I've just visited a firm that rents out small drilling and tapping centres by the month. It wants a two-axis tilting rotary table that turns them into five-axis machines, 150 a year with its partner depots. Operators change all the time, so expect flood coolant and chips, programs that run the tilt past its end at full speed, and damaged faceplates. Their workshop must be able to change the faceplate without opening a drive.

**Work**
- Faceplate of 170 mm, with 12 H7 T-slots and a 40 H7 centre bore for their fixtures. Bore and face run true within 0.02 mm.
- Parts up to 30 kg, 240 mm across and 150 mm high.
- Tilt ±110° at 60 rpm; endless rotation at 200 rpm.
- Drilling thrust up to 7 kN on the centre of the level faceplate.
- While cutting at a fixed angle: hold 250 N m about the rotary axis and 500 N m about the tilt axis.
- If power and air fail together, the load stays where it is.

**Machine**
- T-slots 18 mm wide at 100 mm pitch (ISO 299).
- Room, with the table level, for 950 mm along the slots and 400 mm across them. At any tilt, nothing higher than 480 mm above the machine table, and no swinging part further than 260 mm from the tilt axis.
- The machine table carries 300 kg, our unit and its workpiece together.
- Supplies: 400 V drives, dry air at 0.55 to 0.7 MPa, and up to 5 l/min of water-glycol at 20 °C and 3 bar. There is no hydraulic supply.
- The units move between machines by crane, so services must unplug.

**Money**
They compare us with hiring a second machine. Factory cost should stay below €16,000.

Processes and suppliers are open.

## Design

**What the cuts and the operators ask**

Holding 250 N m on a part of 120 mm radius means a side force of 2.1 kN. At 150 mm height that gives 315 N m about the tilt axis, so 500 N m leaves room for weight. The other cases are 7 kN of thrust, a run into the tilt's end, and a loss of air and power.

**Decisions**

1. **Direct drive on both axes.** A 60:1 worm would need 12,000 rpm at the motor for 200 rpm at the plate, and its flanks wear into backlash. A 130 mm motor beside a housing of 123 mm radius would reach 253 mm from the axis, where half the allowed width is 200. Coaxial torque motors avoid both, at the price of length, separate clamps and cooling.

2. **A cradle held at both ends.** On one bearing, 7 kN at 256 mm would be a moment of 1.8 kN m. A tail bearing 467 mm from the tilt bearing turns this into about 3.2 kN at the drive and 3.8 kN at the tail. The tail is a cylindrical roller bearing, 40 x 80 x 18, which lets the journal float as the cradle warms. The drive end has a crossed-roller ring, 130 x 190 x 25, which also locates the cradle along its axis.

3. **The faceplate's top lies on the tilt axis.** Tilting then moves the work's foot least, and saves machine travel. The rotary drive hangs below. Its lowest screw heads swing at √(203² + 112²) = 232 mm, so the axis stands 260 mm high and the base has a recess whose floor is 244 mm below it: 12 mm clear.

4. **Tilt drive.** The swinging parts weigh about 94 kg, with their centre some 60 mm under the axis: 94 x 9.81 x 0.06 = 55 N m at 90°. The 210 x 120 motor gives 150 N m rated and 280 peak, so 95 N m remain for contouring. Work above the plate offsets part of the weight.

5. **Rotary drive.** A 30 kg part 50 mm off centre needs 15 N m with the axis level. The 176 x 70 motor gives 45 N m rated and 110 peak. A bolt-on crossed-roller ring, 80 x 165 x 22, takes thrust and moment directly under the plate.

6. **Water in the stators' backs.** The motors lose an estimated 1.2 and 0.5 kW. With 3 and 1.2 l/min the water warms by about 6 K and uses 4.2 of the 5 l/min. Each stator's seat closes its grooves between two O-rings. Ramped reliefs keep edges off the rings during fitting, and weep holes lead leakage away.

7. **Spring-and-air disc clamps.** The motors' rated torques can't hold the cutting loads, and hydraulics have no supply. Air at 0.55 MPa on 18,860 mm² gives 10.4 kN, and fifteen springs add 3.4. On a mean radius of 74 mm, with friction of 0.15, two faces hold 13.8 x 2 x 0.15 x 74 = 306 N m. The tilt axis has two turning discs with a fixed disc between them: four faces, 612 N m. Springs alone hold about 150 N m there, against 55. Cylinder, piston, springs and brake disc are the same on both axes, which serves the cost aim.

8. **End stops that take a crash.** A switch cuts the torque 1° past the range; a lever meets a damper at 5°. The loaded cradle carries an estimated 29 J at 60 rpm, and the damper takes 65 J. With a dead switch and the motor pushing at its peak through the damper's stroke of 16 mm at 84 mm radius, it would be 29 + 280 x 16/84 = 82 J, which overloads the damper. Every machine's tilt driver is therefore limited to the rated 150 N m, at the price of slower acceleration: 29 + 150 x 16/84 = 58 J. With a working switch that torque lasts 10 ms and adds 150 x 0.063 rad = 9 J, which makes 38.

9. **Lines through the tilt spindle.** ±110° needs no slip ring. Six lines sit in grommets 328 mm apart and twist by 110/0.328 = 335° a metre; the leak switch's lead passes loosely in the middle. Power, signal and air meet the machine in the floor of the rear hood; the tilt motor's water couplings are on the housing. The rotary motor's two hoses run unbroken through the hood, so that no water joint lies in it. If they ran on to the chiller, they would have to be undone there and travel with the unit, so each ends in a shut-off coupling on a short tail just outside the hood. The air inlet carries a quick-coupling plug, because a bare thread would need a spanner at every move.

10. **Keeping coolant out.** The flange and tail seals lie behind a 2 mm wall with a 0.5 mm gap, and a V-ring in front of it. The table seal lies under a collar that rises into a groove in the faceplate. Purge air fills hood, motors and cradle, and valves at low points let water out. A web in the rotary spindle shuts the centre bore, so the faceplate comes off with the drive still closed.

11. **Cast iron for the large bodies.** A tilt housing cut from solid would start as 245 x 328 x 400 mm, about 250 kg of steel. Sand castings at 150 a year cost a pattern and put metal where it works. Cores hollow the housing's foot, the cradle's upright and the tail post, which also serves the mass limit.

**Making**

- Tilt housing, cradle, tail post: sand-cast grey iron, with draft on the housing and stock at the cored bores, then milled. Housing and cradle seats are ground.
- Base plate, guide keys, tail arm, tail spacer, stop block, stop lever: milled C45; the spacer is S235. Base and spacer are ground.
- Spindles, rear shaft, tail journal: turned 42CrMo4. Their seal lands are induction-hardened, except the rear shaft's, and ground.
- Clamp rings and pistons: turned 42CrMo4, phosphated and dry.
- Faceplate: turned and slotted 42CrMo4, hardened, then ground.
- Hubs, retainers, seal ring, scale carrier, sleeve, cap, washer, centre insert, bottom cover: turned C45.
- Clamp cylinders and rear plate: turned 7075, hard-anodised.
- Brake, fixed and spring discs, disc spacer, shims: laser-cut hardened spring steel, so they stay flat without later heat treatment.
- Clamp springs: coiled, ends ground.
- Side covers, hood, collar, flange, connector plate, backing rings, liner bracket: laser-cut sheet, rolled or welded where needed. Gaskets and grommets: laser-cut NBR.
- Rating plate: laser-cut aluminium. Index pointer: milled 303. Valve manifold: milled 6061. Cable liner: turned acetal. Junction board: FR4.
- Bought: motors, bearings, ring scales with two opposed heads each, seals, valves, switches, dampers, connectors, fittings, screws.

**Assembly and service**

1. Key the base, clock the housing square to the keys, bolt it, then ream and dowel.
2. Fit tilt spindle and bearing. Face the outer retainer to the measured bearing depth and fit it.
3. From behind: rotor, stator, clamp ring, discs, rear shaft, cylinder, sprung piston, scale, stops and cable liner.
4. Build the cradle aside: bearing and spindle from above, motor and clamp from below.
5. Bolt the cradle to the tilt spindle and draw its lines through.
6. Fit arm and journal; clock and dowel the arm. Grind the spacer to height, clock the post and dowel it. Slide in sleeve and tail bearing, and close them with the cap.
7. Fit faceplate, insert and pointer, then the rear cover's frame with valves and connectors. Draw the rotary motor's hoses through its glands and put on their couplings. Fill, bleed and leak-test, then close hood and side covers.

For a new faceplate, take out the insert and eight M8 screws. Three jack screws release a clamp without air.

**Check against the brief**

- Length 842 of 950 and width 328 of 400 mm with the table level: met. Height: met, 435 mm at full tilt, 452 with the largest work part-way, and 470 with a damper fully pressed, of 480. Reach from the tilt axis: met, 232 of 260 mm.
- 300 kg with work: to be weighed. The pieces add up to about 237 kg; with 30 kg of work that is 267.
- Work 240 x 150: met, with 12 mm to the tail arm. 30 kg payload: to be tested.
- ±110° and endless rotation: met, as the lever meets a damper only at 115° and no line crosses the rotary axis. 60 and 200 rpm: to be tested.
- 7 kN: to be tested. The tail arm sees about 66 MPa, or 93 if its top screw hole takes the whole moment.
- 250 and 500 N m: 306 and 612 calculated at the lowest air pressure; to be tested, because they rest on dry friction.
- Holding without air or power: to be tested, 150 N m against 55 on the tilt axis and 75 against 15 on the rotary.
- End crash: to be tested, 38 J against 65, or 58 with a dead switch.
- Run-out 0.02: to be tested. The faceplate's register has 0.006 of play, and the spindle's seats are ground in one holding.
- T-slots 12 wide, centre bore 40, keys 18 wide and mounting holes 100 apart, 400 V motors: met. Air: met, 0.55 MPa releases a clamp with 6.1 kN against the springs' 3.6. Water: 4.2 of 5 l/min, but not shown at 3 bar until the pressure drop is worked out. Coolant sealing: to be tested.
- Faceplate change: met, as all its screws come out from above and the spindle's web stays shut. Crane lifting: to be tested, for the balance on three legs. M10 eye bolts in the base's edges would be pulled sideways, where each may carry 115 kg (DIN 580), but two may have to share 237, or 119 each. Their 45 mm rings, 12 mm above the mounting face, would also reach 10 mm below it and keep the unit off the machine table. So two upright M10 eye bolts go into the base's top, beside the tail post, and an M12 one into the thread on the housing's crown; they come out for work. At up to 45° they may carry 170 kg each and 240, so the lower two, with 340 together, could bear the bare unit's 237. The crown's alone would have 3 kg to spare on an estimated mass: its share must be worked out from the weighed unit's balance, or its thread enlarged, before release. Unplugging: met, with a plug or coupling on every line; the water's pressure drop has to be checked.
- €16,000: not costed; prices for the bought parts, castings and machining have to be added up before release. Shared clamp pieces, castings, laser-cut discs and alignment at assembly serve it.

Weak spots: housing, post and arm are dowelled in place, so a replacement must be clocked and reamed again. Water hoses share the spindle with power, and their elbows share the cradle's pocket with its plugs; a leak switch stops drives and pump. A machine whose tilt driver lacks the torque limit can overload a damper if the overtravel switch is dead too; this stays open until the firm confirms the limit on every machine that takes a unit. The insert stands 4 mm proud and comes out for wide fixtures.

The model that follows draws the rotary motor's hoses only as far as the hood's glands. Their tails and couplings, like the machine's plugs, are left out.

design.py (build123d, millimetres) builds the pieces and their assembly, and ends with product, the parts list, where each made piece names the folder of its shop programs. Its other words: bodies: what moves as one, the first standing still; joins: how the copies of a body hold; joints: a tree, each at 0 in the pose drawn; cables: drawn only; order: each copy with the way it comes from, and how far; show: about six seconds of the product at work; stands: false if it is held, hung or bolted down; mounted: what a wall, door or bench holds; part_of: the larger machine; carries: the load of its use; yearly: how many are made in a year; spec: the ratings, loads, sizes and flows of such a product; drives: what moves each axis; tools: tool points with their payload; tolerances: datums, sizes and fits that matter, by piece. Part 1 of 4:

FILE: design.py
"""Two-axis tilting rotary table: a torque motor, a ring scale and an air disc clamp on each axis."""
import functools
import math
from typing import NamedTuple

from build123d import *


# ---------------------------------------------------------------- standards and fits
UP, DOWN, FRONT, REAR, NEAR, FAR = (0, 0, 1), (0, 0, -1), (-1, 0, 0), (1, 0, 0), (0, -1, 0), (0, 1, 0)
PIPE_D, PIPE_L = 9.728, 7  # pipe thread G1/8, ISO 228, and the length of a fitting's stud
PITCH = {3: 0.5, 4: 0.7, 5: 0.8, 6: 1, 8: 1.25, 10: 1.5, 12: 1.75, 16: 2, PIPE_D: 0.907}
TAP_DRILL = {3: 2.5, 4: 3.3, 5: 4.2, 6: 5, 8: 6.8, 10: 8.5, 12: 10.2, 16: 14, PIPE_D: 8.8}
CLEARANCE = {3: 3.4, 4: 4.5, 5: 5.5, 6: 6.6, 8: 9, 10: 11, 12: 13.5, 16: 17.5}
COUNTERBORE = {3: 6.5, 5: 9.5, 6: 11, 8: 14.5, 10: 17.5, 12: 20}
CAP_HEAD = {3: (5.5, 2.5), 4: (7, 3), 5: (8.5, 4), 6: (10, 5), 8: (13, 6), 10: (16, 8), 12: (18, 10), 16: (24, 14)}  # ISO 4762: head, key
DRILL_POINT, LONG_DRILL_POINT = 140, 118
PILOT = 0.02  # off the radius of a spigot that locates
REGISTER = 0.003  # the same for a ground spigot that sets a run-out
WIDE_PILOT = 0.06  # the same for turned spigots of about 200
RUN = 0.04  # off the radius of a piece that slides
LEAD = 0.5  # lead-in chamfer
ROOT = 0.6  # fillet at the root of a shoulder beside a hardened land, drawn as a chamfer
RETAINER_GAP = 0.3  # under the inner retainer and the end washer, so that their screws clamp the bearing ring
DOWEL_PRESS = 0.02  # off a hole that alone must keep its dowel, P7
PRESS = 0.015  # on the radius of a ground seat that holds its ring without play
GASKET_T, GASKET_SET = 1, 0.8  # flat gaskets, free and screwed down
BONDED_T = 1  # bonded sealing washers M5, under the heads of screws that pass from the wet side into a drive
# The spring cup of each lip seal on the wet side is packed with grease, and lies behind a wall of its housing, so thick and so far off the shaft.
# The lips run on lands that are induction-hardened to 55 HRC and plunge-ground
SHIELD_T, SHIELD_GAP = 2, 0.5
LIP_GRIP, WIPER_STRETCH = 0.8, 0.021  # what the shaft widens a lip without a spring by, on the radius, and a V-ring, as a part of it
# Cap screws are class 12.9. All screws and plugs are set with an anaerobic compound that locks and seals their threads
DRAFT, STOCK, CORE_PRINT = 1, 4, 30  # castings: degrees of draft, machining stock, length of a core print


class Holes(NamedTuple):
    """Like holes: their mouths, the way out of the metal, and their sizes."""
    mouths: list
    way: tuple
    d: float
    depth: float
    through: bool = False
    thread: int = 0
    thread_depth: float = 0
    sink_d: float = 0
    sink: float = 0
    cone: bool = False
    ream: bool = False
    flat: bool = False
    point: float = DRILL_POINT


def tapped(mouths, way, size, deep, through=False):
    return Holes(mouths, way, TAP_DRILL[size], deep if through else deep + 2 * PITCH[size], through, size, deep)


def bolted(mouths, way, size, thick, sink=0):
    return Holes(mouths, way, CLEARANCE[size], thick, True, sink_d=COUNTERBORE[size] if sink else 0, sink=sink)


def reamed(mouths, way, d, deep, through=False):
    return Holes(mouths, way, d, deep, through, ream=True)


def every(step, first=0):
    return [first + step * k for k in range(round(360 / step))]


def polar(r, angle):
    return r * math.cos(math.radians(angle)), r * math.sin(math.radians(angle))


def bolt_circle(r, z, angles):
    return [(*polar(r, a), z) for a in angles]


def moved(frame, mouths):
    return [tuple((frame * Pos(*p)).position) for p in mouths]


def both_sides(mouths):
    return [(x, side * y, z) for x, y, z in mouths for side in (-1, 1)]


# ---------------------------------------------------------------- base plate
AXIS_Z = 260  # tilt axis above the mounting face
BASE_X0, BASE_X1, BASE_HALF, BASE_T = -232, 480, 164, 24
RECESS_X0, RECESS_X1, RECESS_Z = -123, 164, 16
MOUNT_Y = 50  # half the pitch of the machine's T-slots, 18 at 100 to ISO 299
KEY_W, KEY_L, KEY_H, KEYWAY_DEEP = 18, 30, 10, 5  # 18 h7 guide keys for the machine's T-slot
KEY_PLACES = [(x, -MOUNT_Y, KEYWAY_DEEP) for x in (-150, 400)]
KEY_HOLES = bolted([(0, 0, -KEY_H)], DOWN, 6, KEY_H, sink=6.5)

# ---------------------------------------------------------------- tail support
POST_X1, POST_HALF, POST_TOP, POST_TOP_HALF, POST_SHOULDER = -170, 72, 318, 39, 277
POST_FOOT_HALF, POST_FOOT_Z, SPACER_T, POST_EDGE = 95, 54, 10, 1
POST_T, POST_LOW = POST_X1 - BASE_X0, BASE_T + SPACER_T
POST_BOLTS = both_sides([(-219, 84, POST_FOOT_Z), (-183, 84, POST_FOOT_Z)])
# Arm and post float 0.5 on their screws. The arm is tapped over until its journal runs true; then a gauge on the journal sweeps the post's bore, the spacer is
# ground to height and the post is tapped over to 0.005. Only then are the dowel holes drilled and reamed: through the arm into the cradle, and from below
# through base and spacer into the post
POST_DOWELS, POST_DOWEL_DEEP, POST_DOWEL_L = both_sides([(BASE_X0 + POST_T / 2, 70, 0)]), 14, 40
GREASE_X = -198
POST_WALL, POST_HOLLOW_TOP, POST_NECK = 15, 200, 36  # cored
TAIL = Location(Plane((BASE_X0, 0, AXIS_Z), x_dir=UP, z_dir=FRONT))  # z of the round tail pieces, from the post's outer face
CAP_R, CAP_T, CAP_BOLT_R, SLEEVE_R, SLEEVE_FLANGE = 57, 14, 50, 44, 4
TAIL_BORE, TAIL_SEAT, TAIL_Z0, TAIL_Z1 = 20, 40, -30, -12  # roller bearing NU208, 40 x 80 x 18
TAIL_LAND, TAIL_SEAL_R, TAIL_SEAL_T, TAIL_SEAL_Z = 25, 32.5, 8, SHIELD_T - POST_T  # shaft seal 50 x 65 x 8
TAIL_WIPER_H, TAIL_WIPER_Z = 5, -POST_T - 7  # V-ring VA-50
ARM_X0, ARM_X1, ARM_HALF, ARM_LOW = -154, -132, 27, 110
ARM_FACE, JOURNAL_SPIGOT, JOURNAL_SPIGOT_L = BASE_X0 - ARM_X0, 18, 8
ARM_BOLT_Z, ARM_DOWEL_Z = (125, 165, 205), (145, 185)
JOURNAL_BOLTS = bolt_circle(11, ARM_FACE - JOURNAL_SPIGOT_L, every(90, 45))
WASHER_T = 6

POST_FOOT_HOLES = bolted([(x, y, POST_LOW) for x, y, _ in POST_BOLTS], DOWN, 10, POST_FOOT_Z - POST_LOW)
POST_CAP_HOLES = tapped(moved(TAIL, bolt_circle(CAP_BOLT_R, 0, every(45))), FRONT, 5, 10)
POST_GREASE_HOLE = tapped([(GREASE_X, 0, POST_TOP)], UP, 6, 9)._replace(depth=POST_TOP - AXIS_Z - SLEEVE_R + 1, through=True)
POST_DOWEL_HOLES = reamed([(x, y, POST_LOW) for x, y, _ in POST_DOWELS], DOWN, 10, POST_DOWEL_DEEP)
SPACER_HOLES = [bolted([(x, y, POST_LOW) for x, y, _ in POST_BOLTS], UP, 10, SPACER_T), reamed([(x, y, BASE_T) for x, y, _ in POST_DOWELS], DOWN, 10, SPACER_T, through=True)]

SLEEVE = [(TAIL_SEAT, SLEEVE_FLANGE, 1), (CAP_R + 0.5, SLEEVE_FLANGE, LEAD), (CAP_R + 0.5, 0), (SLEEVE_R - PILOT, 0),
          (SLEEVE_R - PILOT, -POST_T, 1), (TAIL_LAND + SHIELD_GAP, -POST_T, 0.3), (TAIL_LAND + SHIELD_GAP, TAIL_SEAL_Z), (TAIL_SEAL_R, TAIL_SEAL_Z),
          (TAIL_SEAL_R, -50, 1), (35, -50), (35, TAIL_Z0), (TAIL_SEAT, TAIL_Z0)]
SLEEVE_HOLES = bolted(bolt_circle(CAP_BOLT_R, SLEEVE_FLANGE, every(45)), UP, 5, SLEEVE_FLANGE)
SLEEVE_GREASE_HOLE = Holes([(SLEEVE_R, 0, BASE_X0 - GREASE_X)], REAR, 4, 10, True)
CAP = [(0, SLEEVE_FLANGE + CAP_T), (CAP_R, SLEEVE_FLANGE + CAP_T, LEAD), (CAP_R, SLEEVE_FLANGE, LEAD), (TAIL_SEAT - PILOT, SLEEVE_FLANGE),
       (TAIL_SEAT - PILOT, TAIL_Z1, 1), (34, TAIL_Z1, LEAD), (34, SLEEVE_FLANGE), (0, SLEEVE_FLANGE)]
CAP_GROOVES = [(38.4, -3.6, -1)]  # O-ring 76 x 2
CAP_HOLES = bolted(bolt_circle(CAP_BOLT_R, SLEEVE_FLANGE + CAP_T, every(45)), UP, 5, CAP_T, sink=6)
CAP_JACK_HOLES = tapped(bolt_circle(CAP_BOLT_R, SLEEVE_FLANGE + CAP_T, every(180, 67.5)), UP, 5, CAP_T, through=True)
JOURNAL = [(0, TAIL_Z1 - RETAINER_GAP), (TAIL_BORE + 0.005, TAIL_Z1 - RETAINER_GAP, 1), (TAIL_BORE + 0.005, TAIL_Z0), (TAIL_LAND, TAIL_Z0, 1), (TAIL_LAND, TAIL_WIPER_Z, ROOT),
           (ARM_HALF, TAIL_WIPER_Z, LEAD), (ARM_HALF, ARM_FACE, LEAD), (JOURNAL_SPIGOT - PILOT, ARM_FACE),
           (JOURNAL_SPIGOT - PILOT, ARM_FACE - JOURNAL_SPIGOT_L + 0.5, LEAD), (0, ARM_FACE - JOURNAL_SPIGOT_L + 0.5)]
JOURNAL_HOLES = [tapped([(0, 0, TAIL_Z1 - RETAINER_GAP)], UP, 8, 14), tapped([(x, y, z + 0.5) for x, y, z in JOURNAL_BOLTS], DOWN, 6, 14)]
END_WASHER = [(4.5, TAIL_Z1), (24, TAIL_Z1, LEAD), (24, TAIL_Z1 + WASHER_T, LEAD), (4.5, TAIL_Z1 + WASHER_T)]
ARM_HOLES = bolted([(ARM_X0, 0, z) for z in ARM_BOLT_Z], FRONT, 10, ARM_X1 - ARM_X0, sink=10.5)
ARM_DOWEL_HOLES = reamed([(ARM_X0, 0, z) for z in ARM_DOWEL_Z], FRONT, 8, ARM_X1 - ARM_X0, through=True)
ARM_JOURNAL_HOLES = bolted([(ARM_X1, y, z) for _, y, z in moved(TAIL, JOURNAL_BOLTS)], REAR, 6, ARM_X1 - ARM_X0 - JOURNAL_SPIGOT_L, sink=6.5)

# ---------------------------------------------------------------- the two drives
# The round pieces of an axis share one z: from the face that its clamp cylinder is bolted to, towards the spindle's nose.
CRADLE_LOW, CRADLE_END, HOUSING_FRONT = 93, 215, 239
ROTARY = Pos(0, 0, CRADLE_LOW)
TILT_X = BASE_X1 - 1
TILT = Location(Plane((TILT_X, 0, AXIS_Z), x_dir=DOWN, z_dir=FRONT))

# Air disc clamp, alike on both axes. Fifteen springs close it with 3.4 kN on a band of 74 mean radius, and air at 0.55 MPa adds 10.4 kN.
# At 0.5 MPa the release chamber gives 5.5 kN against the springs' 3.6. With dry phosphated faces (0.15) the rotary axis holds 300 N m
# and the tilt axis 600
CYLINDER_R, CYLINDER_L, CYLINDER_SPIGOT, CYLINDER_BOLT_R = 115, 26, 100, 107
BAND_R, NOSE_R, PISTON_R, BOSS_R, BOSS_BORE = 71, 78, 98, 60, 41
PISTON_FACE, SPRING_DISC_Z, CYLINDER_STEP, PISTON_BACK, COVER_FLOOR = 4, -5, -10, -20.8, -21
DISC_T, DISC_GAP, DISC_R, DISC_BOLT_R, DISC_BOLTS = 0.6, 0.1, 79, 34, sorted(every(60, 22) + every(60, 38))
SHIM_T = 0.5  # picked from 0.2 to 0.8 in steps of 0.05, until the released discs run free
DISC_SPACER_T = DISC_T + 2 * DISC_GAP
DISC_Z = PISTON_FACE + DISC_GAP
# Two spring discs lie on each other. The tilt piston's stroke of 0.6 works their straps by 120 MPa either way, and by 250 if its face is loaded to slipping each time
SPRING_DISC_T, LEAVES, LEAF_BRIDGES, LEAF_STRAP_W, LEAF_SLOT_W = 0.5, 2, 4, 6, 3
BACKING_T, BACKING_W, BACKING_INNER_R, BACKING_OUTER_R = 1.5, 8, 45.5, 66.5
FLEX_R0, FLEX_R1 = BACKING_INNER_R + BACKING_W / 2, BACKING_OUTER_R - BACKING_W / 2
SPRING_R, SPRING_D, SPRING_WIRE, SPRING_COILS, SPRING_L, SPRING_FREE, SPRING_SEAT_Z = 69, 11, 2, 6.5, 20, 27, -28
JACKS = every(120, 30)  # three M6 screws through the cover draw the piston back, for assembly and for release without air
SPRING_ANGLES = [a for a in every(20, 10) if a not in JACKS]
CYLINDER_BOLTS, COVER_BOLTS = sorted(every(90, 15) + every(90, 75)), every(60, 30)
PORTS = {45: -20.6, -45: -11.4}  # angle: z of the clamp port and of the release port
TILT_CYLINDER_TURN = -90  # it brings the ports of the tilt clamp to the side of the valves
FIXED_BOLT_R, FIXED_BOLTS = 92.5, every(60, 30)  # the screws of the tilt clamp's fixed disc, whose heads lie in the cylinder
SPIGOT_L, FACE_GROOVE_R, FACE_GROOVE_W, FACE_GROOVE_DEEP = 3, 101.7, 2, 1.15  # O-ring 202 x 1.5 round the cylinder's spigot
PRY_ANGLE, PRY_W, PRY_DEEP, PRY_HIGH = 210, 14, 2.5, 9
CYLINDER_GROOVES = [(CYLINDER_R - 0.3, PRY_HIGH - CYLINDER_L, PRY_HIGH - CYLINDER_L + 2)]  # a fine line round the outside, over the pry notch
CYLINDER = [(NOSE_R, SPIGOT_L, 1), (CYLINDER_SPIGOT - WIDE_PILOT, SPIGOT_L, LEAD), (CYLINDER_SPIGOT - WIDE_PILOT, 0), (CYLINDER_R, 0, LEAD),
            (CYLINDER_R, -CYLINDER_L, LEAD), (PISTON_R, -CYLINDER_L, LEAD), (PISTON_R, CYLINDER_STEP), (NOSE_R, CYLINDER_STEP, 1)]
CYLINDER_MOUNT_HOLES = bolted(bolt_circle(CYLINDER_BOLT_R, -CYLINDER_L, CYLINDER_BOLTS), DOWN, 6, CYLINDER_L, sink=12)
CYLINDER_COVER_HOLES = tapped(bolt_circle(CYLINDER_BOLT_R, -CYLINDER_L, COVER_BOLTS), DOWN, 6, 16)
CYLINDER_POCKETS = Holes(bolt_circle(FIXED_BOLT_R, SPIGOT_L, [a - TILT_CYLINDER_TURN for a in FIXED_BOLTS]), UP, 10, 4, flat=True)
CYLINDER_FEEDS = [Holes(bolt_circle(CYLINDER_BOLT_R, 0, [a]), UP, 3, round(1 - z), sink_d=7, sink=FACE_GROOVE_DEEP) for a, z in PORTS.items()]
CYLINDER_PORTS = [tapped(bolt_circle(CYLINDER_R, z, [a]), (*polar(1, a), 0), 5, 6.2) for a, z in PORTS.items()]
CYLINDER_PASSAGES = [Holes(port.mouths, port.way, 2.5, CYLINDER_R - PISTON_R + 0.5, True) for port in CYLINDER_PORTS]
PISTON = [(BOSS_R, SPRING_DISC_Z - 1, LEAD), (FLEX_R1, SPRING_DISC_Z - 1), (FLEX_R1, SPRING_DISC_Z), (BAND_R, SPRING_DISC_Z), (BAND_R, PISTON_FACE, LEAD),
          (NOSE_R - RUN, PISTON_FACE, 1), (NOSE_R - RUN, -11.5), (PISTON_R - RUN, -11.5, LEAD), (PISTON_R - RUN, PISTON_BACK, 1), (BOSS_R, PISTON_BACK, 1)]
PISTON_GROOVES = [(NOSE_R - 2.5, -6.3, -2.7), (PISTON_R - 2.5, -17.8, -14.2)]  # O-rings 150 x 3 and 190 x 3
PISTON_HOLES = tapped(bolt_circle(BACKING_OUTER_R, SPRING_DISC_Z, every(60)), UP, 4, 7.5)
PISTON_POCKETS = Holes(bolt_circle(SPRING_R, PISTON_BACK, SPRING_ANGLES), DOWN, SPRING_D + 0.5, SPRING_SEAT_Z + SPRING_L - PISTON_BACK, flat=True)
PISTON_JACK_HOLES = tapped(bolt_circle(SPRING_R, PISTON_BACK, JACKS), DOWN, 6, 8)
COVER_R, BOTTOM_COVER_Z, REAR_PLATE_Z, REAR_SEAL_Z = 114, -30, -42, -34
COVER_INSIDE = [(BOSS_BORE, COVER_FLOOR), (BOSS_BORE, SPRING_DISC_Z, LEAD), (FLEX_R0, SPRING_DISC_Z), (FLEX_R0, SPRING_DISC_Z - 1), (BOSS_R - RUN, SPRING_DISC_Z - 1, 1),
                (BOSS_R - RUN, COVER_FLOOR), (PISTON_R - WIDE_PILOT, COVER_FLOOR, LEAD), (PISTON_R - WIDE_PILOT, -CYLINDER_L), (COVER_R, -CYLINDER_L)]
COVER_GROOVES = [(BOSS_R - 2.5, -14.8, -11.2), (PISTON_R - 1.6, -25.2, -22.6)]  # O-rings 114 x 3 and 192 x 2
BOSS_HOLES = tapped(bolt_circle(BACKING_INNER_R, SPRING_DISC_Z, every(60)), UP, 4, 9)
COVER_POCKETS = Holes(bolt_circle(SPRING_R, COVER_FLOOR, SPRING_ANGLES), UP, SPRING_D + 0.5, COVER_FLOOR - SPRING_SEAT_Z, flat=True)
BOTTOM_COVER = [(0, COVER_FLOOR), *COVER_INSIDE, (COVER_R, BOTTOM_COVER_Z, LEAD), (0, BOTTOM_COVER_Z)]
BOTTOM_COVER_BOLTS = bolted(bolt_circle(CYLINDER_BOLT_R, BOTTOM_COVER_Z, COVER_BOLTS), DOWN, 6, -CYLINDER_L - BOTTOM_COVER_Z)
BOTTOM_COVER_JACK_HOLES = tapped(bolt_circle(SPRING_R, BOTTOM_COVER_Z, JACKS), DOWN, 8, COVER_FLOOR - BOTTOM_COVER_Z, through=True)
BOTTOM_COVER_DRAIN = tapped([(0, 0, BOTTOM_COVER_Z)], DOWN, PIPE_D, COVER_FLOOR - BOTTOM_COVER_Z, through=True)
BOTTOM_COVER_HOLES = [BOTTOM_COVER_BOLTS, COVER_POCKETS, BOSS_HOLES]

# Spindle end, rotor hub and ring scale, alike on both axes. Two heads face each other across each scale, and their mean is free of its run-out
BORE_R, SHANK_R, SPINDLE_END, HUB_END, HUB_NECK, HUB_BOLT_R, HUB_SEAT = 20, 39, 37, 47, 40, 30, 21
SCALE_R, SCALE_T, SCALE_BOLT_R = 50, 10, 45
HEAD_R0, HEAD_R1, HEAD_L, HEAD_H, HEAD_SINK = 50.8, 68, 36, 12, 3
HEAD_BOLTS = [(60, -13, 0), (60, 13, 0)]
SPINDLE_END_HOLES = [tapped(bolt_circle(HUB_BOLT_R, SPINDLE_END, every(60)), DOWN, 8, 16), reamed(bolt_circle(HUB_BOLT_R, SPINDLE_END, [30]), DOWN, 6, 10)]
HUB_DOWEL_HOLE = reamed(bolt_circle(HUB_BOLT_R, SPINDLE_END, [30]), UP, 6, 10)
HUB_INSIDE = [(SHANK_R, HUB_END, LEAD), (SHANK_R, SPINDLE_END), (BORE_R, SPINDLE_END, LEAD)]
DISC_DOWEL_R, DISC_DOWELS = 25.5, every(180, 90)  # they clock the rear shaft, and with it the tilt scale, to the hub
SHANK_END = [(BORE_R, SPINDLE_END, 1), (SHANK_R - PILOT, SPINDLE_END, LEAD)]


def hub_holes(face):
    return [bolted(bolt_circle(HUB_BOLT_R, face, every(60)), DOWN, 8, SPINDLE_END - face, sink=HUB_SEAT - face),
            tapped(bolt_circle(DISC_BOLT_R, face, DISC_BOLTS), DOWN, 5, 11), HUB_DOWEL_HOLE]


class Motor(NamedTuple):
    """Frameless torque motor: the stator with its flange and its water grooves, the rotor with its tapped end."""
    r: float
    z0: float
    z1: float
    flange_r: float
    bolt_r: float
    bolt: int
    gap_r: float
    rotor_bore: float
    rotor_z0: float
    rotor_z1: float
    rotor_bolts: list
    water_z: float  # where the first groove begins
    pitch: float  # from groove to groove
    bank: int  # grooves in each of the two banks
    ports: tuple  # degrees at which the water enters the first bank and leaves the second
    port_z: tuple
    relief_w: float  # width of the seat's relief at each port


def banks(motor):
    """From and to of the two banks of water grooves."""
    length = motor.bank * motor.pitch
    return [(z, z + length - WATER_RIB) for z in (motor.water_z, motor.water_z + length)]


def jacket_grooves(motor):
    """The O-rings at both ends of the water grooves."""
    (z0, _), (_, z1) = banks(motor)
    return [(motor.r - 1.6, z0 - 5, z0 - 2.4), (motor.r - 1.6, z1 + 2.4, z1 + 5)]


def jacket_reliefs(motor):
    """From and to of the reliefs in a stator's seat: at its mouth, and at each port."""
    mouth = motor.z0 + STATOR_FLANGE_T
    return [(mouth, mouth + MOUTH_L), *[(z - motor.relief_w / 2, z + motor.relief_w / 2) for z in motor.port_z]]


def jacket_seat(motor, end):
    """The outline of a stator's seat, from its mouth to its end."""
    wide = motor.r + RELIEF_DEEP
    corners = [corner for z0, z1 in jacket_reliefs(motor) for corner in ((motor.r, z0 - RAMP_L), (wide, z0), (wide, z1), (motor.r, z1 + RAMP_L))]
    return [(*corners[1], LEAD), *corners[2:], (motor.r, end)]


def port_angle(r, offset):
    return math.degrees(math.acos(offset / r))


# Each stator's seat closes the grooves in its back. The water runs half round in one bank, crosses over and comes back in the other.
# At their rated torques the motors lose 1.2 and 0.5 kW, which warm 3 and 1.2 l/min by 6 K and leave the stators' backs 30 K over the water
STATOR_FLANGE_T, AIR_GAP, WATER_RIB, WATER_DEEP, WATER_SLOT = 8, 0.7, 1.5, 3, 12
# An O-ring stands 0.4 proud. The seat is relieved all round by twice that at its mouth and at the ports, with ramps of 20 degrees, so that no edge meets the ring
# on its way in. What passes a ring gathers in a groove behind it and leaves by a weep hole
RELIEF_DEEP, RAMP_L, MOUTH_L, WEEP_D, WEEP_Z = 0.8, 2.2, 7, 3, 5
STATOR_BOLTS, RING_BOLTS = every(90, 45), CYLINDER_BOLTS

# Rotary axis
ROTARY_STATOR_R, ROTARY_WATER_X = 88, 68
ROTARY_MOTOR = Motor(ROTARY_STATOR_R, 25, 95, 99.5, 94, 5, 63.2, 45, 35, 89, bolt_circle(51.5, 35, every(60, 30)), 48, 6, 3,
                     tuple(side * port_angle(ROTARY_STATOR_R, ROTARY_WATER_X) for side in (-1, 1)), (56, 74.5), 7)
LEAK_OFF_Z, LEAK_OFF_W = 91, 3  # the groove in the stator's back above its upper O-ring
ROTARY_BORE, ROTARY_SEAT, ROTARY_Z0, ROTARY_Z1, ROTARY_WEB = 40, 82.5, 104, 126, 67  # crossed-roller ring RU124, 80 x 165 x 22
ROTARY_INNER_BOLTS, ROTARY_OUTER_BOLTS = bolt_circle(48.5, ROTARY_Z1, every(36)), bolt_circle(74, ROTARY_Z0, every(36))
ROTARY_LAND, ROTARY_SEAL_R, ROTARY_SEAL_T, ROTARY_SEAL_Z = 55, 65, 8, 135  # shaft seal 110 x 130 x 8
# The cradle's web shuts the bearing off from motor, scale and clamp, with a grease seal 80 x 95 x 5. Spent grease falls into a gutter and leaves by a valve
WEB_Z, WEB_BORE, GREASE_SEAL_R, GREASE_SEAL_T, GREASE_SEAL_Z, GUTTER_R, GUTTER_Z = ROTARY_MOTOR.z1 + 1, 42, 47.5, 5, ROTARY_Z0 - 1, 53, 100
PLATE_R, PLATE_T, PLATE_TOP, PLATE_BOLT_R, PLATE_SPIGOT, PLATE_SPIGOT_L = 85, 24, AXIS_Z - CRADLE_LOW, 36, 25, 6
PLATE_LOW = PLATE_TOP - PLATE_T
ROTARY_DISC_FACE, ROTARY_SCALE_Z, ROTARY_HEAD_Z, ROTARY_HEAD_ANGLE = DISC_Z + DISC_T, 12, 9, 30
ROTARY_HUB_FACE = ROTARY_DISC_FACE + SHIM_T
ROTARY_HEADS, HEAD_REGISTER = [Rot(Z=a) * Pos(0, 0, ROTARY_HEAD_Z) for a in every(180, ROTARY_HEAD_ANGLE)], 3  # the heads' backs lie on a turned register, which sets their gap
SPINDLE_WEB_Z, SPINDLE_WEB_T = 129, 10  # it shuts the centre bore off from the drive
LEAD_SLOT_HALF, LEAD_SLOT_Z, LUG_Y, LUG_W, LUG_H = 18, 13, -9, 13, 11
FLANGE_NOTCH_R = 91  # the stator's lead is threaded into the pocket first, and passes the flange here while the stator goes in
ROTARY_SPINDLE = [*SHANK_END, (SHANK_R - PILOT, WEB_Z - 4), (ROTARY_BORE, WEB_Z), (ROTARY_BORE, ROTARY_Z1, ROOT), (ROTARY_LAND, ROTARY_Z1, 1),
                  (ROTARY_LAND, PLATE_LOW, 1), (PLATE_SPIGOT - REGISTER, PLATE_LOW), (PLATE_SPIGOT - REGISTER, PLATE_LOW + PLATE_SPIGOT_L, LEAD),
                  (BORE_R, PLATE_LOW + PLATE_SPIGOT_L, LEAD), (BORE_R, SPINDLE_WEB_Z + SPINDLE_WEB_T), (0, SPINDLE_WEB_Z + SPINDLE_WEB_T), (0, SPINDLE_WEB_Z),
                  (BORE_R, SPINDLE_WEB_Z)]
ROTARY_SPINDLE_GROOVES = [(PLATE_SPIGOT - 1.6, PLATE_LOW + 1.6, PLATE_LOW + 4.2)]  # O-ring 46 x 2
ROTARY_SPINDLE_BOLTS = bolted([(x, y, PLATE_LOW) for x, y, _ in ROTARY_INNER_BOLTS], UP, 5, PLATE_LOW - ROTARY_Z1, sink=5.5 + BONDED_T)
PLATE_BOLTS, PLATE_DOWEL = bolt_circle(PLATE_BOLT_R, PLATE_LOW, every(45, 22.5)), bolt_circle(PLATE_BOLT_R, PLATE_LOW, [45])
ROTARY_SPINDLE_HOLES = [*SPINDLE_END_HOLES, ROTARY_SPINDLE_BOLTS, tapped(PLATE_BOLTS, UP, 8, 12.5), reamed(PLATE_DOWEL, UP, 6, 10)]
SEAL_RING_TOP, LABYRINTH_W, LABYRINTH_DEEP = PLATE_LOW - 1, 7, 3  # a collar of the seal ring covers the seal and rises into a groove in the faceplate
LABYRINTH_R, LABYRINTH_TOP = ROTARY_LAND + LABYRINTH_W - SHIELD_GAP, PLATE_LOW + LABYRINTH_DEEP - SHIELD_GAP
SEAL_RING = [(ROTARY_SEAL_R, ROTARY_Z1, LEAD), (ROTARY_SEAT - PILOT, ROTARY_Z1, LEAD), (ROTARY_SEAT - PILOT, SEAL_RING_TOP, LEAD), (LABYRINTH_R, SEAL_RING_TOP),
             (LABYRINTH_R, LABYRINTH_TOP, 0.3), (ROTARY_LAND + SHIELD_GAP, LABYRINTH_TOP, LEAD), (ROTARY_LAND + SHIELD_GAP, ROTARY_SEAL_Z), (ROTARY_SEAL_R, ROTARY_SEAL_Z)]
SEAL_RING_GROOVES = [(ROTARY_SEAT - 1.6, ROTARY_Z1 + 4, ROTARY_Z1 + 6.6)]  # O-ring 161 x 2
SEAL_RING_HOLES = bolted([(x, y, SEAL_RING_TOP) for x, y, _ in ROTARY_OUTER_BOLTS], UP, 5, SEAL_RING_TOP - ROTARY_Z1, sink=5.5 + BONDED_T)
ROTARY_HUB_FLANGE = ROTARY_SCALE_Z + SCALE_T
ROTARY_HUB = [(BORE_R, ROTARY_HUB_FACE, LEAD), (HUB_NECK - PILOT, ROTARY_HUB_FACE, LEAD), (HUB_NECK - PILOT, ROTARY_HUB_FLANGE), (58, ROTARY_HUB_FLANGE, LEAD),
              (58, ROTARY_MOTOR.rotor_z0, LEAD), (ROTARY_MOTOR.rotor_bore - PILOT, ROTARY_MOTOR.rotor_z0), (ROTARY_MOTOR.rotor_bore - PILOT, HUB_END, LEAD),
              *HUB_INSIDE]
ROTARY_ROTOR_HOLES = bolted([(x, y, ROTARY_HUB_FLANGE) for x, y, _ in ROTARY_MOTOR.rotor_bolts], DOWN, 5, ROTARY_MOTOR.rotor_z0 - ROTARY_HUB_FLANGE, sink=5.5)
ROTARY_HUB_HOLES = [*hub_holes(ROTARY_HUB_FACE), ROTARY_ROTOR_HOLES, tapped(bolt_circle(SCALE_BOLT_R, ROTARY_HUB_FLANGE, every(60)), DOWN, 3, 6)]
ROTARY_ANVIL, ROTARY_RING_STEP = ROTARY_DISC_FACE + DISC_GAP, 9.5
ROTARY_CLAMP_RING = [(52, ROTARY_ANVIL, 0.3), (88.5, ROTARY_ANVIL, LEAD), (88.5, ROTARY_RING_STEP), (CYLINDER_SPIGOT - WIDE_PILOT, ROTARY_RING_STEP, LEAD),
                     (CYLINDER_SPIGOT - WIDE_PILOT, ROTARY_MOTOR.z0, 0.3), (88, ROTARY_MOTOR.z0), (88, ROTARY_MOTOR.z0 - 1), (72, ROTARY_MOTOR.z0 - 1, LEAD),
                     (72, ROTARY_HEAD_Z + HEAD_REGISTER), (HEAD_R1, ROTARY_HEAD_Z + HEAD_REGISTER, 0.3), (HEAD_R1, ROTARY_HEAD_Z), (52, ROTARY_HEAD_Z, 0.3)]
ROTARY_RING_BOLTS = bolted(bolt_circle(ROTARY_MOTOR.bolt_r, ROTARY_RING_STEP, RING_BOLTS), DOWN, 5, ROTARY_MOTOR.z0 - ROTARY_RING_STEP)
ROTARY_RING_HOLES = [ROTARY_RING_BOLTS, Holes(bolt_circle(ROTARY_MOTOR.bolt_r, ROTARY_MOTOR.z0, STATOR_BOLTS), UP, COUNTERBORE[5], 5.5, flat=True),
                     tapped([(x, y, ROTARY_ANVIL) for head in ROTARY_HEADS for x, y, _ in moved(head, HEAD_BOLTS)], DOWN, 3, ROTARY_HEAD_Z - ROTARY_ANVIL, through=True)]
DISC_HUB_T = 6
DISC_HUB = [(16, DISC_Z - DISC_HUB_T, LEAD), (HUB_NECK, DISC_Z - DISC_HUB_T, LEAD), (HUB_NECK, DISC_Z, LEAD), (BORE_R - PILOT, DISC_Z), (BORE_R - PILOT, 10, LEAD), (16, 10, LEAD)]
DISC_HUB_HOLES = bolted(bolt_circle(DISC_BOLT_R, DISC_Z - DISC_HUB_T, DISC_BOLTS), DOWN, 5, DISC_HUB_T)

# Faceplate: four T-slots 12 H7 for DIN 508 nuts, centre bore 40 H7. Its register has 0.006 of play on the spindle, whose spigot, face, bearing seat and shoulder
# are ground in one holding, so that bore and face run true to 0.01; the dowel only clocks it
SLOT_W, SLOT_NECK, TEE_W, TEE_H, SLOT_END = 12, 9, 20, 8, 46
RING_MARKS, RING_MARK_DEEP = (50, 68), 0.4
TICK_STEP, TICK_D, TICK_DEEP, TICK_L = 5, 1.5, 0.4, 4
INSERT_R, INSERT_T, INSERT_L, INSERT_BOLT_R = 32.5, 4, 14, 26
FACEPLATE = [(BORE_R, PLATE_TOP, LEAD), (PLATE_R, PLATE_TOP, LEAD), (PLATE_R, PLATE_LOW, 0.3), (PLATE_SPIGOT, PLATE_LOW, LEAD),
             (PLATE_SPIGOT, PLATE_LOW + PLATE_SPIGOT_L + 0.5), (BORE_R, PLATE_LOW + PLATE_SPIGOT_L + 0.5, LEAD)]
FACEPLATE_BOLTS = bolted([(x, y, PLATE_TOP) for x, y, _ in PLATE_BOLTS], UP, 8, PLATE_T, sink=9.5)
FACEPLATE_HOLES = [FACEPLATE_BOLTS, tapped(bolt_circle(INSERT_BOLT_R, PLATE_TOP, every(90)), UP, 4, 8), reamed(PLATE_DOWEL, DOWN, 6 + 2 * PILOT, 10)]
INSERT = [(0, PLATE_TOP + INSERT_T), (INSERT_R, PLATE_TOP + INSERT_T, LEAD), (INSERT_R, PLATE_TOP), (BORE_R - PILOT, PLATE_TOP),
          (BORE_R - PILOT, PLATE_TOP - INSERT_L, 1), (0, PLATE_TOP - INSERT_L)]
INSERT_GROOVES = [(BORE_R - 1.6, PLATE_TOP - 11.6, PLATE_TOP - 9)]  # O-ring 36 x 2
INSERT_BOLTS = Holes(bolt_circle(INSERT_BOLT_R, PLATE_TOP + INSERT_T, every(90)), UP, CLEARANCE[4], INSERT_T, True, sink_d=9, cone=True)
INSERT_HOLES = [INSERT_BOLTS, tapped(bolt_circle(INSERT_BOLT_R, PLATE_TOP + INSERT_T, every(180, 45)), UP, 4, INSERT_T, through=True),
                tapped(bolt_circle(12, PLATE_TOP + INSERT_T, [-50]), UP, 8, 9)]
POINTER_Y, POINTER_L, POINTER_W, POINTER_FOOT, POINTER_NOSE, POINTER_H, POINTER_BOLT = -86, 19, 10, 4, 7, 9, -13
POINTER_HOLES = bolted([(0, POINTER_BOLT, POINTER_FOOT)], UP, 4, POINTER_FOOT)

# Tilt axis
TILT_STATOR_R, TILT_PORT_DROP = 105, 10
TILT_MOTOR = Motor(TILT_STATOR_R, 20, 140, 128.5, 121.5, 6, 78.2, 60, 32, 132, bolt_circle(67, 32, every(45, 22.5)), 43, 7.5, 6,
                   (-port_angle(TILT_STATOR_R, TILT_PORT_DROP),) * 2, (74, 101), 11)
VENT_W, VENT_DEEP = 2, 1  # a notch along the stator's crown leads the air of all grooves to the bleed valve above it
TILT_BORE, TILT_SEAT, TILT_Z0, TILT_Z1, TILT_WEB = 65, 95, 210, 235, 86  # crossed-roller ring RB13025, 130 x 190 x 25
TILT_LAND, TILT_SEAL_R, TILT_SEAL_T = 80, 90, 10  # shaft seal 160 x 180 x 10
TILT_WIPER_H, TILT_WIPER_W = 6.5, 8  # V-ring VL-160
TILT_NOSE, TILT_FRONT, TILT_SPIGOT, TILT_SPIGOT_L, TILT_RING_R = TILT_X - CRADLE_END, TILT_X - HOUSING_FRONT, 45, 7, 129
FLANGE_BOLT_R, RETAINER_R, RETAINER_BOLT_R, INNER_RETAINER_R, INNER_RETAINER_T = 60, 108, 101, 74, 10
FLANGE_BOLTS, FLANGE_DOWEL = bolt_circle(FLANGE_BOLT_R, TILT_NOSE, range(105, 256, 30)), bolt_circle(FLANGE_BOLT_R, TILT_NOSE, [75])
INNER_RETAINER_BOLTS = bolt_circle(54, TILT_Z0 + RETAINER_GAP, every(45))
# Six lines pass the spindle on a ring. Two slit rubber grommets grip them, so that they twist only in the straight between, by 335 degrees a metre at most
LINES, LINE_RING = {"feedback": 4.5, "power": 8, "water in": 6, "water out": 6, "clamp air": 4, "release air": 4}, 8.5
LINE_PLACES = dict(zip(LINES, bolt_circle(LINE_RING, 0, every(60))))
GROMMET_T, GROMMET_SQUEEZE, GROMMET_SLIT, PURGE_HOLE = 8, 0.3, 0.3, 6
SWITCH_LEAD = 3.8  # 2 x 0.25 mm2; the leak switch's lies loose in the purge hole
NOSE_BORE, NOSE_GROMMET_Z = 38, TILT_NOSE + TILT_SPIGOT_L - 1 - GROMMET_T
TILT_SPINDLE = [*SHANK_END, (SHANK_R - PILOT, TILT_Z0 + RETAINER_GAP), (TILT_BORE, TILT_Z0 + RETAINER_GAP, 1), (TILT_BORE, TILT_Z1, ROOT), (INNER_RETAINER_R, TILT_Z1),
                (INNER_RETAINER_R, TILT_Z1 + 1), (TILT_LAND, TILT_Z1 + 1, LEAD), (TILT_LAND, TILT_NOSE, 1), (TILT_SPIGOT - REGISTER, TILT_NOSE),
                (TILT_SPIGOT - REGISTER, TILT_NOSE + TILT_SPIGOT_L, LEAD), (NOSE_BORE, TILT_NOSE + TILT_SPIGOT_L, 1), (NOSE_BORE, NOSE_GROMMET_Z),
                (NOSE_BORE - 3, NOSE_GROMMET_Z), (NOSE_BORE - 3, 230), (BORE_R, 212)]
TILT_SPINDLE_GROOVES = [(TILT_SPIGOT - 1.6, TILT_NOSE + 2.4, TILT_NOSE + 5)]  # O-ring 86 x 2
TILT_SPINDLE_HOLES = [*SPINDLE_END_HOLES, tapped(FLANGE_BOLTS, UP, 10, 18), reamed(FLANGE_DOWEL, UP, 10, 14), tapped(INNER_RETAINER_BOLTS, DOWN, 6, 12)]
INNER_RETAINER = [(SHANK_R + 0.1, TILT_Z0, LEAD), (INNER_RETAINER_R, TILT_Z0, LEAD), (INNER_RETAINER_R, TILT_Z0 - INNER_RETAINER_T, LEAD),
                  (SHANK_R + 0.1, TILT_Z0 - INNER_RETAINER_T, LEAD)]
INNER_RETAINER_HOLES = bolted([(x, y, TILT_Z0 - INNER_RETAINER_T) for x, y, _ in INNER_RETAINER_BOLTS], DOWN, 6, INNER_RETAINER_T)
RETAINER_FACE = TILT_FRONT + 10
TILT_SEAL_Z = RETAINER_FACE - SHIELD_T
# The outer retainer's spigot is faced to the measured depth of its bearing, which leaves this gap under the flange. The screws close it, and so clamp the ring
OUTER_RETAINER_GAP = 0.1
OUTER_RETAINER = [(TILT_SEAL_R, TILT_Z1, LEAD), (TILT_SEAT - PILOT, TILT_Z1, LEAD), (TILT_SEAT - PILOT, TILT_FRONT + OUTER_RETAINER_GAP),
                  (RETAINER_R, TILT_FRONT + OUTER_RETAINER_GAP, LEAD), (RETAINER_R, RETAINER_FACE, 1), (TILT_LAND + SHIELD_GAP, RETAINER_FACE, 0.3),
                  (TILT_LAND + SHIELD_GAP, TILT_SEAL_Z), (TILT_SEAL_R, TILT_SEAL_Z)]
OUTER_RETAINER_GROOVES = [(TILT_SEAT - 1.6, TILT_Z1 + 1.4, TILT_Z1 + 4)]  # O-ring 186 x 2
OUTER_RETAINER_HOLES = bolted(bolt_circle(RETAINER_BOLT_R, RETAINER_FACE, every(30)), UP, 5, RETAINER_FACE - TILT_FRONT - OUTER_RETAINER_GAP, sink=5.5)
TILT_DISC_FACE = DISC_Z + 2 * DISC_T + DISC_SPACER_T
TILT_HUB_FACE, SHAFT_BORE, SHAFT_SPIGOT_Z = TILT_DISC_FACE + SHIM_T, 17, 12
TILT_HUB = [(BORE_R, TILT_HUB_FACE, LEAD), (HUB_NECK, TILT_HUB_FACE, LEAD), (HUB_NECK, TILT_MOTOR.z0), (76, TILT_MOTOR.z0, LEAD), (76, TILT_MOTOR.rotor_z0, LEAD),
            (TILT_MOTOR.rotor_bore - PILOT, TILT_MOTOR.rotor_z0), (TILT_MOTOR.rotor_bore - PILOT, HUB_END, LEAD), *HUB_INSIDE]
TILT_ROTOR_HOLES = bolted([(x, y, TILT_MOTOR.z0) for x, y, _ in TILT_MOTOR.rotor_bolts], DOWN, 6, TILT_MOTOR.rotor_z0 - TILT_MOTOR.z0, sink=6.5)
# Hub and rear shaft are screwed together on the bench, and drilled and reamed as a pair from the spindle's side. The spindle's end then shuts the dowels in
TILT_HUB_DOWEL_HOLES = reamed(bolt_circle(DISC_DOWEL_R, SPINDLE_END, DISC_DOWELS), UP, 6, SPINDLE_END - TILT_HUB_FACE, through=True)
TILT_HUB_HOLES = [*hub_holes(TILT_HUB_FACE), TILT_ROTOR_HOLES, TILT_HUB_DOWEL_HOLES]
TILT_ANVIL, TILT_RING_BACK, FIXED_DISC_Z = TILT_DISC_FACE + DISC_GAP, TILT_MOTOR.z0 - 2, DISC_Z + DISC_T + DISC_GAP
FIXED_DISC_BORE, FIXED_BAND_R, STRAP_W, BRIDGE_W = 68, 80, 13, 16
LAND_R, LAND_Z, LAND_ANGLE, RELIEF_R, RELIEF_D = 85, FIXED_DISC_Z + DISC_T, 10, 91.5, 16  # the straps are screwed on six lands, and are free to bend between them
LEAD_ANGLE, LEAD_R, LEAD_NOTCH = 120, 122, 16  # the stator's cable and the purge air pass the clamp ring here
RING_FOOT_R = LEAD_R - LEAD_NOTCH / 2 + 1
TILT_CLAMP_RING = [(FIXED_DISC_BORE, TILT_ANVIL, LEAD), (LAND_R, TILT_ANVIL), (LAND_R, LAND_Z), (CYLINDER_SPIGOT, LAND_Z), (CYLINDER_SPIGOT, 0, LEAD),
                   (TILT_RING_R - RUN, 0, LEAD), (TILT_RING_R - RUN, TILT_MOTOR.z0, LEAD), (RING_FOOT_R, TILT_MOTOR.z0), (RING_FOOT_R, TILT_RING_BACK), (FIXED_DISC_BORE, TILT_RING_BACK, LEAD)]
TILT_RING_BOLTS = bolted(bolt_circle(TILT_MOTOR.bolt_r, 0, RING_BOLTS), DOWN, 6, TILT_MOTOR.z0, sink=6.5)
TILT_RING_EARTH = tapped(bolt_circle(LEAD_R, 0, [90]), DOWN, 4, 7)
FIXED_DISC_HOLES = tapped(bolt_circle(FIXED_BOLT_R, LAND_Z, FIXED_BOLTS), DOWN, 5, TILT_RING_BACK - LAND_Z, through=True)
TILT_RING_HOLES = [TILT_RING_BOLTS, TILT_RING_EARTH, tapped(bolt_circle(CYLINDER_BOLT_R, 0, CYLINDER_BOLTS), DOWN, 6, 13), FIXED_DISC_HOLES,
                   Holes(bolt_circle(TILT_MOTOR.bolt_r, TILT_MOTOR.z0, STATOR_BOLTS), UP, COUNTERBORE[6], 6.5, flat=True)]
REAR_LAND, REAR_SEAL_R, REAR_SEAL_T = 27.5, 36, 8  # shaft seal 55 x 72 x 8
SHAFT_R, SHAFT_FLANGE_T, SHAFT_SHOULDER, SHAFT_STEP, SHAFT_END = 25, 8, -35, -68, -78
THREAD_R, SHAFT_PITCH, RELIEF_W = 24, 1.5, 3  # locknut thread M48 x 1.5
CARRIER_SEAT, TILT_SCALE_Z, CARRIER_END = 26, -41, -45  # the carrier is pressed on a seat of its own, so that no blow on the keys moves the scale
SHAFT_KEYS = [Rot(Z=a) for a in every(180)]
SHAFT_KEY_W, SHAFT_KEY_H, SHAFT_KEY_L, SHAFT_KEY_Z, SHAFT_KEY_DEEP, HUB_KEYWAY = 14, 9, 22, -46.8, 5.5, 28.8  # DIN 6885 B 14 x 9 x 22
REAR_SHAFT = [(SHAFT_BORE, SHAFT_SPIGOT_Z, 1), (BORE_R - PILOT, SHAFT_SPIGOT_Z, LEAD), (BORE_R - PILOT, DISC_Z), (HUB_NECK, DISC_Z, LEAD), (HUB_NECK, DISC_Z - SHAFT_FLANGE_T, LEAD),
              (REAR_LAND, DISC_Z - SHAFT_FLANGE_T), (REAR_LAND, SHAFT_SHOULDER, LEAD), (CARRIER_SEAT + PRESS, SHAFT_SHOULDER), (CARRIER_SEAT + PRESS, CARRIER_END + 0.5, 0.3),
              (SHAFT_R - PILOT, CARRIER_END + 0.5), (SHAFT_R - PILOT, SHAFT_STEP, 0.3), (THREAD_R, SHAFT_STEP), (THREAD_R, SHAFT_END, 1), (SHAFT_BORE, SHAFT_END, 1)]
REAR_SHAFT_GROOVES = [(THREAD_R - 1.1, SHAFT_STEP - RELIEF_W, SHAFT_STEP)]  # thread relief
REAR_SHAFT_HOLES = bolted(bolt_circle(DISC_BOLT_R, DISC_Z - SHAFT_FLANGE_T, DISC_BOLTS), DOWN, 5, SHAFT_FLANGE_T)
REAR_SHAFT_DOWEL_HOLES = reamed(bolt_circle(DISC_DOWEL_R, DISC_Z, DISC_DOWELS), UP, 6, 6)
CARRIER = [(CARRIER_SEAT, SHAFT_SHOULDER, 0.3), (SCALE_R, SHAFT_SHOULDER, LEAD), (SCALE_R, TILT_SCALE_Z, LEAD), (HUB_NECK - PILOT, TILT_SCALE_Z),
           (HUB_NECK - PILOT, CARRIER_END, LEAD), (CARRIER_SEAT, CARRIER_END, LEAD)]
CARRIER_HOLES = tapped(bolt_circle(SCALE_BOLT_R, SHAFT_SHOULDER, every(60, 30)), UP, 3, SHAFT_SHOULDER - TILT_SCALE_Z, through=True)
TILT_HEADS = [Rot(Z=a) * Pos(0, 0, REAR_PLATE_Z) * Rot(X=180) for a in every(180)]

# End stops. One degree past the range a cam on the lever opens the overtravel switch, and within 10 ms, before the lever meets a damper, the torque is off.
# Every machine's tilt driver is limited to the motor's rated torque. The loaded cradle then brings 29 J from full speed and 9 J from that torque;
# with a dead switch and the torque pushing to the end, 58 J.
# A damper takes 65 J in 16 mm, and gives 5.3 kN at 47 J; in proportion, 58 J give about 6.5 kN, which is 550 N m on the shaft and 220 MPa on its two keys
TILT_RANGE, TILT_TRIP, TILT_OVERRUN = 110, 1, 5
LEVER_BOSS, LEVER_HUB, LEVER_W, LEVER_L, LEVER_ROOT, LEVER_TIP = 38, 46, 20, 97, 10, 3
LEVER_Z, LEVER_T, NUT_T, NUT_ROOM = -55, 22, 8, 40
NUT_Z = LEVER_Z - LEVER_T + NUT_T
CAM_LEAD = 2  # the switch answers so many degrees before the cam's edge is on its axis
CAM_R, CAM_END, CAM_RAMP = 51, 180 - TILT_RANGE - TILT_TRIP - CAM_LEAD, 10
STOP_R, STOP_FACE, STOP_DEEP, STOP_Z = 84, 28, 20, -79
BUFFER_D, BUFFER_L, BUFFER_FOOT = 40, 35, 4
STOP = Rot(Z=TILT_RANGE + TILT_OVERRUN) * Pos(STOP_R, LEVER_W / 2 + BUFFER_L, LEVER_Z - LEVER_T / 2)  # a damper's seat; the lever comes from -y
STOP_CORNERS = moved(STOP, [(-STOP_FACE / 2, 0, 0), (STOP_FACE / 2, 0, 0), (STOP_FACE / 2, STOP_DEEP, 0)])
STOP_BOLTS, STOP_DOWELS = both_sides([(-86, 26, REAR_PLATE_Z)]), both_sides([(-86, 40, REAR_PLATE_Z)])
STOP_HOLES = [bolted(STOP_BOLTS, UP, 8, REAR_PLATE_Z - STOP_Z), reamed(STOP_DOWELS, UP, 8, REAR_PLATE_Z - STOP_Z, through=True)]
BUFFER_HOLES = [tapped([(STOP.position.X, side * STOP.position.Y, STOP.position.Z)], (*polar(1, side * (TILT_RANGE + TILT_OVERRUN - 90)), 0), 6, 10) for side in (-1, 1)]
SENSOR_D, SENSOR_L, SENSOR_GAP, SENSOR_NUT_T = 8, 60, 1, 4  # inductive switch M8 x 1, set between two nuts
SENSOR = Location(Plane((-CAM_R - SENSOR_GAP, 0, STOP.position.Z), z_dir=FRONT))
SENSOR_HOLE = Holes([(STOP_CORNERS[2][0], 0, STOP.position.Z)], FRONT, SENSOR_D + 0.2, STOP_CORNERS[0][0] - STOP_CORNERS[2][0], True)

# The liner hangs on a bracket and stands still in the turning shaft; the rear grommet sits in its mouth
BRACKET_T, BRACKET_W, BRACKET_BAR_L, BRACKET_BAR_W = 3, 56, 104, 20
LINER_BORE, LINER_MOUTH, LINER_R, LINER_FLANGE_R, LINER_FLANGE_T, LINER_GROMMET_Z = 14, 15, 16.5, 27, 3, -66
LINER_Z = STOP_Z - BRACKET_T
LINER = [(LINER_BORE, SHAFT_SPIGOT_Z, 1.5), (LINER_R, SHAFT_SPIGOT_Z, LEAD), (LINER_R, LINER_Z), (LINER_FLANGE_R, LINER_Z, 0.3), (LINER_FLANGE_R, LINER_Z - LINER_FLANGE_T, 0.3),
         (LINER_MOUTH, LINER_Z - LINER_FLANGE_T, 2.5), (LINER_MOUTH, LINER_GROMMET_Z), (LINER_BORE, LINER_GROMMET_Z)]
LINER_HOLES = bolted(bolt_circle(22, LINER_Z - LINER_FLANGE_T, every(180)), DOWN, 4, LINER_FLANGE_T)
BRACKET_HOLES = tapped([(x, y, LINER_Z) for x, y, _ in LINER_HOLES.mouths], DOWN, 4, BRACKET_T, through=True)
REAR_PLATE = [(30, COVER_FLOOR), *COVER_INSIDE, (COVER_R, REAR_PLATE_Z, LEAD), (52, REAR_PLATE_Z, LEAD), (52, REAR_SEAL_Z), (REAR_SEAL_R, REAR_SEAL_Z, LEAD),
              (REAR_SEAL_R, REAR_SEAL_Z + REAR_SEAL_T), (30, REAR_SEAL_Z + REAR_SEAL_T)]
REAR_PLATE_BOLTS = bolted(bolt_circle(CYLINDER_BOLT_R, REAR_PLATE_Z, [a + TILT_CYLINDER_TURN for a in COVER_BOLTS]), DOWN, 6, -CYLINDER_L - REAR_PLATE_Z)
REAR_PLATE_JACK_HOLES = tapped(bolt_circle(SPRING_R, REAR_PLATE_Z, JACKS), DOWN, 8, COVER_FLOOR - REAR_PLATE_Z, through=True)
REAR_PLATE_HOLES = [REAR_PLATE_BOLTS, REAR_PLATE_JACK_HOLES, COVER_POCKETS, BOSS_HOLES, tapped(STOP_BOLTS, DOWN, 8, 12), reamed(STOP_DOWELS, DOWN, 8 - DOWEL_PRESS, 11),
                    tapped([p for head in TILT_HEADS for p in moved(head, HEAD_BOLTS)], DOWN, 3, 6)]

# ---------------------------------------------------------------- cradle
BOWL_R, DECK_Z, CROWN_Z, DECK_STOCK, DECK_R, CRADLE_ROUND = 119, 232, 241, 2, 118.5, 6
SCOOP_R, SCOOP_SLOPE = 127, 26  # the cone that hollows the upright: radius at the deck, degrees from upright
TAIL_PAD_HALF, TAIL_PAD_TOP = 18, 220
SIDE_X0, SIDE_X1, SIDE_Z0, SIDE_Z1, SIDE_ROUND, SIDE_T, SIDE_RIM = 40, 208, 108, 222, 8, 3, 8
SIDE_MIDDLE, SIDE_L, SIDE_H = ((SIDE_X0 + SIDE_X1) / 2, (SIDE_Z0 + SIDE_Z1) / 2), SIDE_X1 - SIDE_X0, SIDE_Z1 - SIDE_Z0
SIDE_SEAT = BOWL_R - SIDE_T - GASKET_SET
SIDE_BOLTS = [((SIDE_L - 2 * SIDE_RIM) * (i - 1.5) / 3, (SIDE_H - 2 * SIDE_RIM) * (j - 1.5) / 3) for i in range(4) for j in range(4) if {i, j} & {0, 3}]
SIDE_COVERS = [Location(Plane((SIDE_MIDDLE[0], side * SIDE_SEAT, SIDE_MIDDLE[1]), x_dir=REAR, z_dir=(0, side, 0))) for side in (-1, 1)]
WINDOW_L, WINDOW_H, WINDOW_ROUND = SIDE_L - 4 * SIDE_RIM, SIDE_H - 4 * SIDE_RIM, 10
POCKET_X0, POCKET_X1, POCKET_HALF, POCKET_Z0, POCKET_Z1, BARREL_R = 76, 203, 103, 101, 220, 116  # cable pocket
# The window from the motor to the pocket passes the motor's plug. A slit grommet then shuts it, so that no water from the pocket reaches motor, scale or clamp
LEAD_WINDOW_X, LEAD_WINDOW_H, LEAD_WINDOW_ROUND, LEAD_GROMMET_X, CAST_SQUEEZE = 93, 25, 5, 104, 0.8
LEAD_WINDOW_Z = POCKET_Z0 + 1 + LEAD_WINDOW_H / 2
LEAD_PLACES = {"power": (LUG_Y, CRADLE_LOW + ROTARY_MOTOR.z0 - LUG_H / 2), "feedback": (5, 109)}
LEAD_PURGE = (-2, LEAD_WINDOW_Z + LEAD_WINDOW_H / 2)
POCKET_DRAIN = tapped([(160, 0, CRADLE_LOW)], DOWN, PIPE_D, POCKET_Z0 - CRADLE_LOW, through=True)
LEAK_SWITCH, LEAK_SWITCH_L = (150, 35, POCKET_Z0), 14
EAR_Y, EAR_X, EAR_TOP, CHIMNEY_R, CHIMNEY_TOP, CHAMBER_TOP, SCOOP_WALL = 76, 176, 296, 40, 292, 256, 13  # hollows in the upright
CHANNEL_W, CHANNEL_LOW, CHANNEL_X = 44, 240, 198  # cable way up to the tilt spindle
FLANGE_SCREW_X = 190
AIR_PORT_Y, AIR_PORT_Z = 83, 133
AIR_RISER = polar(CYLINDER_BOLT_R, 45)[0]
WATER_PORT_Y, WATER_SEAT_DEEP, ROTARY_GREASE_X = 86, 14, 15
COUPLING_X, COUPLING_Z, COUPLING_L, COUPLING_BOLT_Y, COUPLING_PLUGS = 181, 168, 50, 14, {-9: 21, 11: 15}  # y: diameter of the M17 and the M12 plug
SIDE_PLUGS = [(159, 228), (159, 101)]
CROWN_PLUGS = [(189, 314), (186, 289), (194, 265)]
DECK_PLUG = (*polar(110, -20), DECK_Z)
ROTARY_STATOR_SEAT, DECK = ROTARY_MOTOR.z0 + STATOR_FLANGE_T, DECK_Z - CRADLE_LOW
